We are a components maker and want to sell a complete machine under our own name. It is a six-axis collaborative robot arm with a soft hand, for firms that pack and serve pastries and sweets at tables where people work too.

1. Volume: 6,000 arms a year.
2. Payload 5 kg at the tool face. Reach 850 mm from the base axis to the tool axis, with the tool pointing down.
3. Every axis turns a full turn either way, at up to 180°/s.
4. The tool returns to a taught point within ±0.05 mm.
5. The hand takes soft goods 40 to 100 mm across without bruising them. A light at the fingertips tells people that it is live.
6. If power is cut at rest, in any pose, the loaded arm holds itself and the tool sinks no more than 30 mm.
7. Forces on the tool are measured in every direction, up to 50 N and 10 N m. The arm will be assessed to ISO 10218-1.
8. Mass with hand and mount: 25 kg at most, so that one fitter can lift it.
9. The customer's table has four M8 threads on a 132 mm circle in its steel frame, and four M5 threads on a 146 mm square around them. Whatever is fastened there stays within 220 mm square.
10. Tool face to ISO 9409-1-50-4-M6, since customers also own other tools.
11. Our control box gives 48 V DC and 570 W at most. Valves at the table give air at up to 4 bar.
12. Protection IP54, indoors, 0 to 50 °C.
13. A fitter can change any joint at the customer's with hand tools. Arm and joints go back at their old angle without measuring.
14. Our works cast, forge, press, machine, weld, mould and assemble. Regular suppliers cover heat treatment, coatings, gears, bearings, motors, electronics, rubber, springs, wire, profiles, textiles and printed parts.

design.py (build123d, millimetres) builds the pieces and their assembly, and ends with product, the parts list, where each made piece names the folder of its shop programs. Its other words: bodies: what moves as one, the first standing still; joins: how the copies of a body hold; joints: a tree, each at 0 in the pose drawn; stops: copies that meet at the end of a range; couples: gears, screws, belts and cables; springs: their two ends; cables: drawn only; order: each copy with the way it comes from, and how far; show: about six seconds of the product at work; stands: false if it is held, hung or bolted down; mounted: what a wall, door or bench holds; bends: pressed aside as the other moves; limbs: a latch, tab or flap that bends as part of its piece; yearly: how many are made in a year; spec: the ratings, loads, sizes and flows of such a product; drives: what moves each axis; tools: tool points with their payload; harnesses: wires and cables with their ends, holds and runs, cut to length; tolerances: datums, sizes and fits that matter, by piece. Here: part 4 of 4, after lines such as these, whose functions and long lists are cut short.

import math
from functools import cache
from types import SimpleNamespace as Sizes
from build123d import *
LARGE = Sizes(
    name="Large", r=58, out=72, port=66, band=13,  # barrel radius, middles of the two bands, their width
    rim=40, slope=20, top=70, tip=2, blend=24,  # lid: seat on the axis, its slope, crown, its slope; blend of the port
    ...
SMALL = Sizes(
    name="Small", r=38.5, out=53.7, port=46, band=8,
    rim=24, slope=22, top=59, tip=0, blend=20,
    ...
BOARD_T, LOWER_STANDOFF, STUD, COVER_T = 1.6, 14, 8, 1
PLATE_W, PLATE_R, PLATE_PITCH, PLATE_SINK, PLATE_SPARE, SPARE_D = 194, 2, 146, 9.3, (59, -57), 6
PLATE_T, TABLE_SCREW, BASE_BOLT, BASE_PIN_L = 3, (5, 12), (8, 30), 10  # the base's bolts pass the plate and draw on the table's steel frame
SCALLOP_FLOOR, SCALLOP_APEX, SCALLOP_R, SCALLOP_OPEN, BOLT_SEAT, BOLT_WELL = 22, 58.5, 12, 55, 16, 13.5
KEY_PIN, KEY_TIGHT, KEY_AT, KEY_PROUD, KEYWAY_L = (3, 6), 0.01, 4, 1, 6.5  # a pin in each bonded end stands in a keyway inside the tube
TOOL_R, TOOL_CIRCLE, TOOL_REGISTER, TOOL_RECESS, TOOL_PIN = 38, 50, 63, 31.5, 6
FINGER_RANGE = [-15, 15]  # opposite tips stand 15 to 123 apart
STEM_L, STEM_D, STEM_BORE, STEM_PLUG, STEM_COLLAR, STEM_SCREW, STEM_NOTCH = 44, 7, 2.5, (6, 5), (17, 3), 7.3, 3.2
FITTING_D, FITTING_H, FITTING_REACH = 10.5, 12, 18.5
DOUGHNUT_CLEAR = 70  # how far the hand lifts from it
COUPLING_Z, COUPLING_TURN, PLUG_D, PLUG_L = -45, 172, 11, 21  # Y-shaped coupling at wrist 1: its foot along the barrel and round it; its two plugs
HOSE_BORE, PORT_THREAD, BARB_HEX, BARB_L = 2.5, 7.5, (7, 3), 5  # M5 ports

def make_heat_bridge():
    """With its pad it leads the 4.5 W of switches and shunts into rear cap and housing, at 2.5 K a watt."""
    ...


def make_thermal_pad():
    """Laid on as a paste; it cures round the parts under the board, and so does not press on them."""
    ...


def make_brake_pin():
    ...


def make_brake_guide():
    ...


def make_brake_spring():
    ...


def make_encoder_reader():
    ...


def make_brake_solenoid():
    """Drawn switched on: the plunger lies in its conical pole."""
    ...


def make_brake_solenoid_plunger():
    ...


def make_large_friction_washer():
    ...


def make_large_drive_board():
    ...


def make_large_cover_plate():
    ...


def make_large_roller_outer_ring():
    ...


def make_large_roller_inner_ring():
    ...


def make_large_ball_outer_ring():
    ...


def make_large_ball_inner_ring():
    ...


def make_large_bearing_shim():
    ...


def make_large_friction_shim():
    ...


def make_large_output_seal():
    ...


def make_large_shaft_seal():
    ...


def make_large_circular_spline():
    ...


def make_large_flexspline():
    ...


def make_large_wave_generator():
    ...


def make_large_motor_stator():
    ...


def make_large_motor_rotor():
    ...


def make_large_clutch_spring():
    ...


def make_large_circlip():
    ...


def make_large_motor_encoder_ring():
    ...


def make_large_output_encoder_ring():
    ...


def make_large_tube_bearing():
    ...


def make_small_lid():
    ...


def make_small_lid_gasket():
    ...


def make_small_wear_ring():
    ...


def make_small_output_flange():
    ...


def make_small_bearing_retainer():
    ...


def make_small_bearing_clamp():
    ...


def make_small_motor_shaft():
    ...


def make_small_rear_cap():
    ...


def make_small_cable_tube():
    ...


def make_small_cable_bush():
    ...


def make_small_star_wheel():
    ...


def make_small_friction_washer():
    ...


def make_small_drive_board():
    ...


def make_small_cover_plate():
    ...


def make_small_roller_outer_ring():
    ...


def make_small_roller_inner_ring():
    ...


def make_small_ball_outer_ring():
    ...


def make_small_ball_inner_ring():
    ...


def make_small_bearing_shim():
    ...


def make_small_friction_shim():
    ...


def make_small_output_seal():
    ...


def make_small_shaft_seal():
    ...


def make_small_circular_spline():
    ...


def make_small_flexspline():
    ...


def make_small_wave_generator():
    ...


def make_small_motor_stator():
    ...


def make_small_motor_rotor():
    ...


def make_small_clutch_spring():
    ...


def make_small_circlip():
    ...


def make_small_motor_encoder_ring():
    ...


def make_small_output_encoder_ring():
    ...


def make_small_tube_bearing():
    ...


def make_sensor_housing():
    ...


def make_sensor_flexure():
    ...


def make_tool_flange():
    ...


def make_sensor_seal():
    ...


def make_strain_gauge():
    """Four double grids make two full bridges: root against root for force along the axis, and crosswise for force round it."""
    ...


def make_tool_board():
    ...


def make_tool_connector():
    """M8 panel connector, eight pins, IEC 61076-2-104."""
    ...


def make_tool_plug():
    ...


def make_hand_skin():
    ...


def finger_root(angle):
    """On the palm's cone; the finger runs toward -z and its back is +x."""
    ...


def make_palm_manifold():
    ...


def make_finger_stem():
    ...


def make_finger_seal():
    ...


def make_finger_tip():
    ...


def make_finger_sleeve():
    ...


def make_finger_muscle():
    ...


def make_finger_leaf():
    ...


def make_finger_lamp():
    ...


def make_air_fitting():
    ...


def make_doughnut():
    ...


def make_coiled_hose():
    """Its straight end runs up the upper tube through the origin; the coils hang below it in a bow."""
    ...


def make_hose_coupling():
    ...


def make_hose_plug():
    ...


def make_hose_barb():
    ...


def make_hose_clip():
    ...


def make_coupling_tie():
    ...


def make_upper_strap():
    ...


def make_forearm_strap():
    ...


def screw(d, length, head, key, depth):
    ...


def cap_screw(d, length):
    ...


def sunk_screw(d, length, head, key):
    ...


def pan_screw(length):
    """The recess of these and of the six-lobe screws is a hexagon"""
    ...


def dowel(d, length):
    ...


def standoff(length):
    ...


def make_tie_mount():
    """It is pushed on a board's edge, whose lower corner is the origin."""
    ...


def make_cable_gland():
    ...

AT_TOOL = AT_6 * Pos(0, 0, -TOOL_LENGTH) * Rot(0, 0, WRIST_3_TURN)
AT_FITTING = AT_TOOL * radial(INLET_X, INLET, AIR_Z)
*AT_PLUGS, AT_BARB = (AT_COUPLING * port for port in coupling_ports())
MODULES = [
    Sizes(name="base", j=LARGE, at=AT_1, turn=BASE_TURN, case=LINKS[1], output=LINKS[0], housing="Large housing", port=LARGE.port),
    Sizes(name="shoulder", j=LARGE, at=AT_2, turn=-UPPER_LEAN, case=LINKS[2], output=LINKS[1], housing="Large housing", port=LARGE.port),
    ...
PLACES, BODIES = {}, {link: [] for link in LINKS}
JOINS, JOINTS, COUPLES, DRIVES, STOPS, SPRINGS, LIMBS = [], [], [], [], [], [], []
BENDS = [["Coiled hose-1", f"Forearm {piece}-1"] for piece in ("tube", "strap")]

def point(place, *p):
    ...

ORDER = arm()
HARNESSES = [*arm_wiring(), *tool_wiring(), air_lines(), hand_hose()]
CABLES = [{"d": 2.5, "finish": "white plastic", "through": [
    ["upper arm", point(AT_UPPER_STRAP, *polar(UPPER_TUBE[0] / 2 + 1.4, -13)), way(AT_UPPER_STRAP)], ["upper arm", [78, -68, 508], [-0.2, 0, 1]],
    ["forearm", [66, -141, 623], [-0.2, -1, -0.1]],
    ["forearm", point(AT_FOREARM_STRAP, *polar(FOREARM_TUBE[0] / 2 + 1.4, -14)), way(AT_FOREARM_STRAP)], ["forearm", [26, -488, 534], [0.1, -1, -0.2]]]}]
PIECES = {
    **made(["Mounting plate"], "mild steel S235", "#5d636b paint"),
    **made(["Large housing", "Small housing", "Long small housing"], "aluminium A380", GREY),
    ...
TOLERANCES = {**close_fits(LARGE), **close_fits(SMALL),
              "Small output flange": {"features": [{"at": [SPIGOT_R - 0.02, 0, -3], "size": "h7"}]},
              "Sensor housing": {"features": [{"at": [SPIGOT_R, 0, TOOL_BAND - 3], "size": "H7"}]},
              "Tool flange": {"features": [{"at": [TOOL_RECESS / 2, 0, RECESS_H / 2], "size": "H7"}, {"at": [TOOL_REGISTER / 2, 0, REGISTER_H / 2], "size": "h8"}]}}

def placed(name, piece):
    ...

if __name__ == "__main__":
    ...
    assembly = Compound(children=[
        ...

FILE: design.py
        *placed("Large friction washer", make_large_friction_washer()),  # Large friction washer
        *placed("Large drive board", make_large_drive_board()),  # Large drive board
        *placed("Large cover plate", make_large_cover_plate()),  # Large cover plate
        *placed("Large roller outer ring", make_large_roller_outer_ring()),  # Large roller outer ring
        *placed("Large roller inner ring", make_large_roller_inner_ring()),  # Large roller inner ring
        *placed("Large ball outer ring", make_large_ball_outer_ring()),  # Large ball outer ring
        *placed("Large ball inner ring", make_large_ball_inner_ring()),  # Large ball inner ring
        *placed("Large bearing shim", make_large_bearing_shim()),  # Large bearing shim
        *placed("Large friction shim", make_large_friction_shim()),  # Large friction shim
        *placed("Large output seal", make_large_output_seal()),  # Large output seal
        *placed("Large shaft seal", make_large_shaft_seal()),  # Large shaft seal
        *placed("Large circular spline", make_large_circular_spline()),  # Large circular spline
        *placed("Large flexspline", make_large_flexspline()),  # Large flexspline
        *placed("Large wave generator", make_large_wave_generator()),  # Large wave generator
        *placed("Large motor stator", make_large_motor_stator()),  # Large motor stator
        *placed("Large motor rotor", make_large_motor_rotor()),  # Large motor rotor
        *placed("Large clutch spring", make_large_clutch_spring()),  # Large clutch spring
        *placed("Large circlip", make_large_circlip()),  # Large circlip
        *placed("Large motor encoder ring", make_large_motor_encoder_ring()),  # Large motor encoder ring
        *placed("Large output encoder ring", make_large_output_encoder_ring()),  # Large output encoder ring
        *placed("Large tube bearing", make_large_tube_bearing()),  # Large tube bearing
        *placed("Small lid", make_small_lid()),  # Small lid
        *placed("Small lid gasket", make_small_lid_gasket()),  # Small lid gasket
        *placed("Small wear ring", make_small_wear_ring()),  # Small wear ring
        *placed("Small output flange", make_small_output_flange()),  # Small output flange
        *placed("Small bearing retainer", make_small_bearing_retainer()),  # Small bearing retainer
        *placed("Small bearing clamp", make_small_bearing_clamp()),  # Small bearing clamp
        *placed("Small motor shaft", make_small_motor_shaft()),  # Small motor shaft
        *placed("Small rear cap", make_small_rear_cap()),  # Small rear cap
        *placed("Small cable tube", make_small_cable_tube()),  # Small cable tube
        *placed("Small cable bush", make_small_cable_bush()),  # Small cable bush
        *placed("Small star wheel", make_small_star_wheel()),  # Small star wheel
        *placed("Small friction washer", make_small_friction_washer()),  # Small friction washer
        *placed("Small drive board", make_small_drive_board()),  # Small drive board
        *placed("Small cover plate", make_small_cover_plate()),  # Small cover plate
        *placed("Small roller outer ring", make_small_roller_outer_ring()),  # Small roller outer ring
        *placed("Small roller inner ring", make_small_roller_inner_ring()),  # Small roller inner ring
        *placed("Small ball outer ring", make_small_ball_outer_ring()),  # Small ball outer ring
        *placed("Small ball inner ring", make_small_ball_inner_ring()),  # Small ball inner ring
        *placed("Small bearing shim", make_small_bearing_shim()),  # Small bearing shim
        *placed("Small friction shim", make_small_friction_shim()),  # Small friction shim
        *placed("Small output seal", make_small_output_seal()),  # Small output seal
        *placed("Small shaft seal", make_small_shaft_seal()),  # Small shaft seal
        *placed("Small circular spline", make_small_circular_spline()),  # Small circular spline
        *placed("Small flexspline", make_small_flexspline()),  # Small flexspline
        *placed("Small wave generator", make_small_wave_generator()),  # Small wave generator
        *placed("Small motor stator", make_small_motor_stator()),  # Small motor stator
        *placed("Small motor rotor", make_small_motor_rotor()),  # Small motor rotor
        *placed("Small clutch spring", make_small_clutch_spring()),  # Small clutch spring
        *placed("Small circlip", make_small_circlip()),  # Small circlip
        *placed("Small motor encoder ring", make_small_motor_encoder_ring()),  # Small motor encoder ring
        *placed("Small output encoder ring", make_small_output_encoder_ring()),  # Small output encoder ring
        *placed("Small tube bearing", make_small_tube_bearing()),  # Small tube bearing
        *placed("Heat bridge", make_heat_bridge()),  # Heat bridge
        *placed("Thermal pad", make_thermal_pad()),  # Thermal pad
        *placed("Brake pin", make_brake_pin()),  # Brake pin
        *placed("Brake guide", make_brake_guide()),  # Brake guide
        *placed("Brake spring", make_brake_spring()),  # Brake spring
        *placed("Brake solenoid", make_brake_solenoid()),  # Brake solenoid
        *placed("Brake solenoid plunger", make_brake_solenoid_plunger()),  # Brake solenoid plunger
        *placed("Encoder reader", make_encoder_reader()),  # Encoder reader
        *placed("Sensor housing", make_sensor_housing()),  # Sensor housing
        *placed("Sensor flexure", make_sensor_flexure()),  # Sensor flexure
        *placed("Sensor seal", make_sensor_seal()),  # Sensor seal
        *placed("Strain gauge", make_strain_gauge()),  # Strain gauge
        *placed("Tool flange", make_tool_flange()),  # Tool flange
        *placed("Tool board", make_tool_board()),  # Tool board
        *placed("Tool connector", make_tool_connector()),  # Tool connector
        *placed("Tool plug", make_tool_plug()),  # Tool plug
        *placed("Palm manifold", make_palm_manifold()),  # Palm manifold
        *placed("Finger stem", make_finger_stem()),  # Finger stem
        *placed("Finger seal", make_finger_seal()),  # Finger seal
        *placed("Finger muscle", make_finger_muscle()),  # Finger muscle
        *placed("Finger leaf", make_finger_leaf()),  # Finger leaf
        *placed("Finger sleeve", make_finger_sleeve()),  # Finger sleeve
        *placed("Finger tip", make_finger_tip()),  # Finger tip
        *placed("Finger lamp", make_finger_lamp()),  # Finger lamp
        *placed("Hand skin", make_hand_skin()),  # Hand skin
        *placed("Air fitting", make_air_fitting()),  # Air fitting
        *placed("Doughnut", make_doughnut()),  # Doughnut
        *placed("Upper strap", make_upper_strap()),  # Upper strap
        *placed("Forearm strap", make_forearm_strap()),  # Forearm strap
        *placed("Hose coupling", make_hose_coupling()),  # Hose coupling
        *placed("Hose plug", make_hose_plug()),  # Hose plug
        *placed("Hose barb", make_hose_barb()),  # Hose barb
        *placed("Hose clip", make_hose_clip()),  # Hose clip
        *placed("Coupling tie", make_coupling_tie()),  # Coupling tie
        *placed("Tie mount", make_tie_mount()),  # Tie mount
        *placed("Cable gland", make_cable_gland()),  # Cable gland
        *placed("Coiled hose", make_coiled_hose()),  # Coiled hose
        *placed("Screw M2x8 thread lock", cap_screw(2, 8)),  # Screw M2x8 thread lock
        *placed("Screw M3x8 thread lock", cap_screw(3, 8)),  # Screw M3x8 thread lock
        *placed("Screw M3x12 thread lock", cap_screw(3, 12)),  # Screw M3x12 thread lock
        *placed("Screw M4x8 thread lock", cap_screw(4, 8)),  # Screw M4x8 thread lock
        *placed("Screw M4x16 thread lock", cap_screw(4, 16)),  # Screw M4x16 thread lock
        *placed("Screw M5x16 thread lock", cap_screw(5, 16)),  # Screw M5x16 thread lock
        *placed("Screw M6x20 thread lock", cap_screw(6, 20)),  # Screw M6x20 thread lock
        *placed("Screw M8x30", cap_screw(BASE_BOLT[0], BOLT_SEAT + PLATE_T)),  # Screw M8x30
        *placed("Table screw", sunk_screw(TABLE_SCREW[0], PLATE_T, PLATE_SINK, 3.8)),  # Table screw
        *placed("Hub screw thread lock", sunk_screw(4, 12, 9, 2.5)),  # Hub screw thread lock
        *placed("Set screw thread lock", screw(3, 3, [(1.5, 0)], 1.5, 1.2)),  # Set screw thread lock
        *placed("Wrist screw thread lock", sunk_screw(3, 8, 5.5, 2.3)),  # Wrist screw thread lock
        *placed("Pan screw M3x12", pan_screw(12)),  # Pan screw M3x12
        *placed("Pan screw M3x6", pan_screw(6)),  # Pan screw M3x6
        *placed("Passage plug thread sealant", screw(6, 6, [(3, 0)], 3, 2)),  # Passage plug thread sealant
        *placed("Base pin", dowel(8, BASE_PIN_L)),  # Base pin
        *placed("Tool pin", dowel(TOOL_PIN, 10)),  # Tool pin
        *placed("Key pin", dowel(*KEY_PIN)),  # Key pin
        *placed("Earth screw", cap_screw(4, 8)),  # Earth screw
        *placed("Standoff M3x14", standoff(LOWER_STANDOFF)),  # Standoff M3x14
        *placed("Standoff M3x12", standoff(LARGE.standoff)),  # Standoff M3x12
        *placed("Standoff M3x10", standoff(SMALL.standoff)),  # Standoff M3x10
    ])

FINGERS = [limb["name"] for limb in LIMBS]
AIR_WAYS = [*((point(p, 0, 0, PLUG_L - 2), point(AT_BARB, 0, 0, BARB_L)) for p in AT_PLUGS),
            (point(AT_FITTING, 14, 0, FITTING_H), point(AT_TOOL * finger_root(0), 0, 0, -STEM_L))]
IN_TABLE = [f"{piece}-{k}" for piece in ("Table screw", "Screw M8x30") for k in range(1, 5)]
AT_TABLE = {"shoulder": 22.9, "elbow": -4.1, "wrist 1": 14.3, "doughnut": 0}
OVER_TABLE = {"shoulder": 18.7, "elbow": -7.9, "wrist 1": 6.3, "doughnut": DOUGHNUT_CLEAR}
product = {
    "name": "Six-axis collaborative robot arm with a soft hand",
    "yearly": 6000,
    "pieces": PIECES, "bodies": BODIES, "joins": JOINS, "joints": JOINTS, "limbs": LIMBS, "couples": COUPLES, "drives": DRIVES,
    "stops": STOPS, "bends": BENDS, "springs": SPRINGS, "order": ORDER, "harnesses": HARNESSES, "cables": CABLES,
    "tools": [{"on": "Tool flange-1", "at": point(AT_TOOL), "payload_kg": 5}],
    "tolerances": TOLERANCES, "stands": False, "mounted": ["Mounting plate-1", *IN_TABLE],
    "spec": {"grams": 21900, "volts": 48, "watts": 570, "ip": 54, "celsius": [0, 50], "mates": [["Tool flange-1", "PCD 50"], ["Base-1", "PCD 132"]],
             "flows": [{"of": "air", "bar": 4, "bore": 2, "in": start, "out": end} for start, end in AIR_WAYS]},
    "show": [
        {"light": True, "seconds": 0.3},
        {"move": {"shoulder": -18, "elbow": 2, "wrist 1": -16}, "seconds": 0.6},
        {"move": {"base": 55, "wrist 2": 35, "wrist 3": 90}, "seconds": 1},
        {"move": {**AT_TABLE, "wrist 2": 1}, "seconds": 1},
        {"move": dict.fromkeys(FINGERS, 8), "seconds": 0.3},
        {"move": OVER_TABLE, "seconds": 0.4},
        {"move": dict.fromkeys(FINGERS, FINGER_RANGE[0]), "seconds": 0.6},
        {"move": dict.fromkeys(FINGERS, 8), "seconds": 0.6},
        {"move": AT_TABLE, "seconds": 0.4},
        {"move": dict.fromkeys(FINGERS, 0), "seconds": 0.3},
        {"move": {"base": 20, "shoulder": -15, "elbow": -40, "wrist 1": -50, "wrist 2": -30, "wrist 3": -45}, "seconds": 1.2},
        {"move": {m.name: 0 for m in MODULES}, "seconds": 0.8}],
}
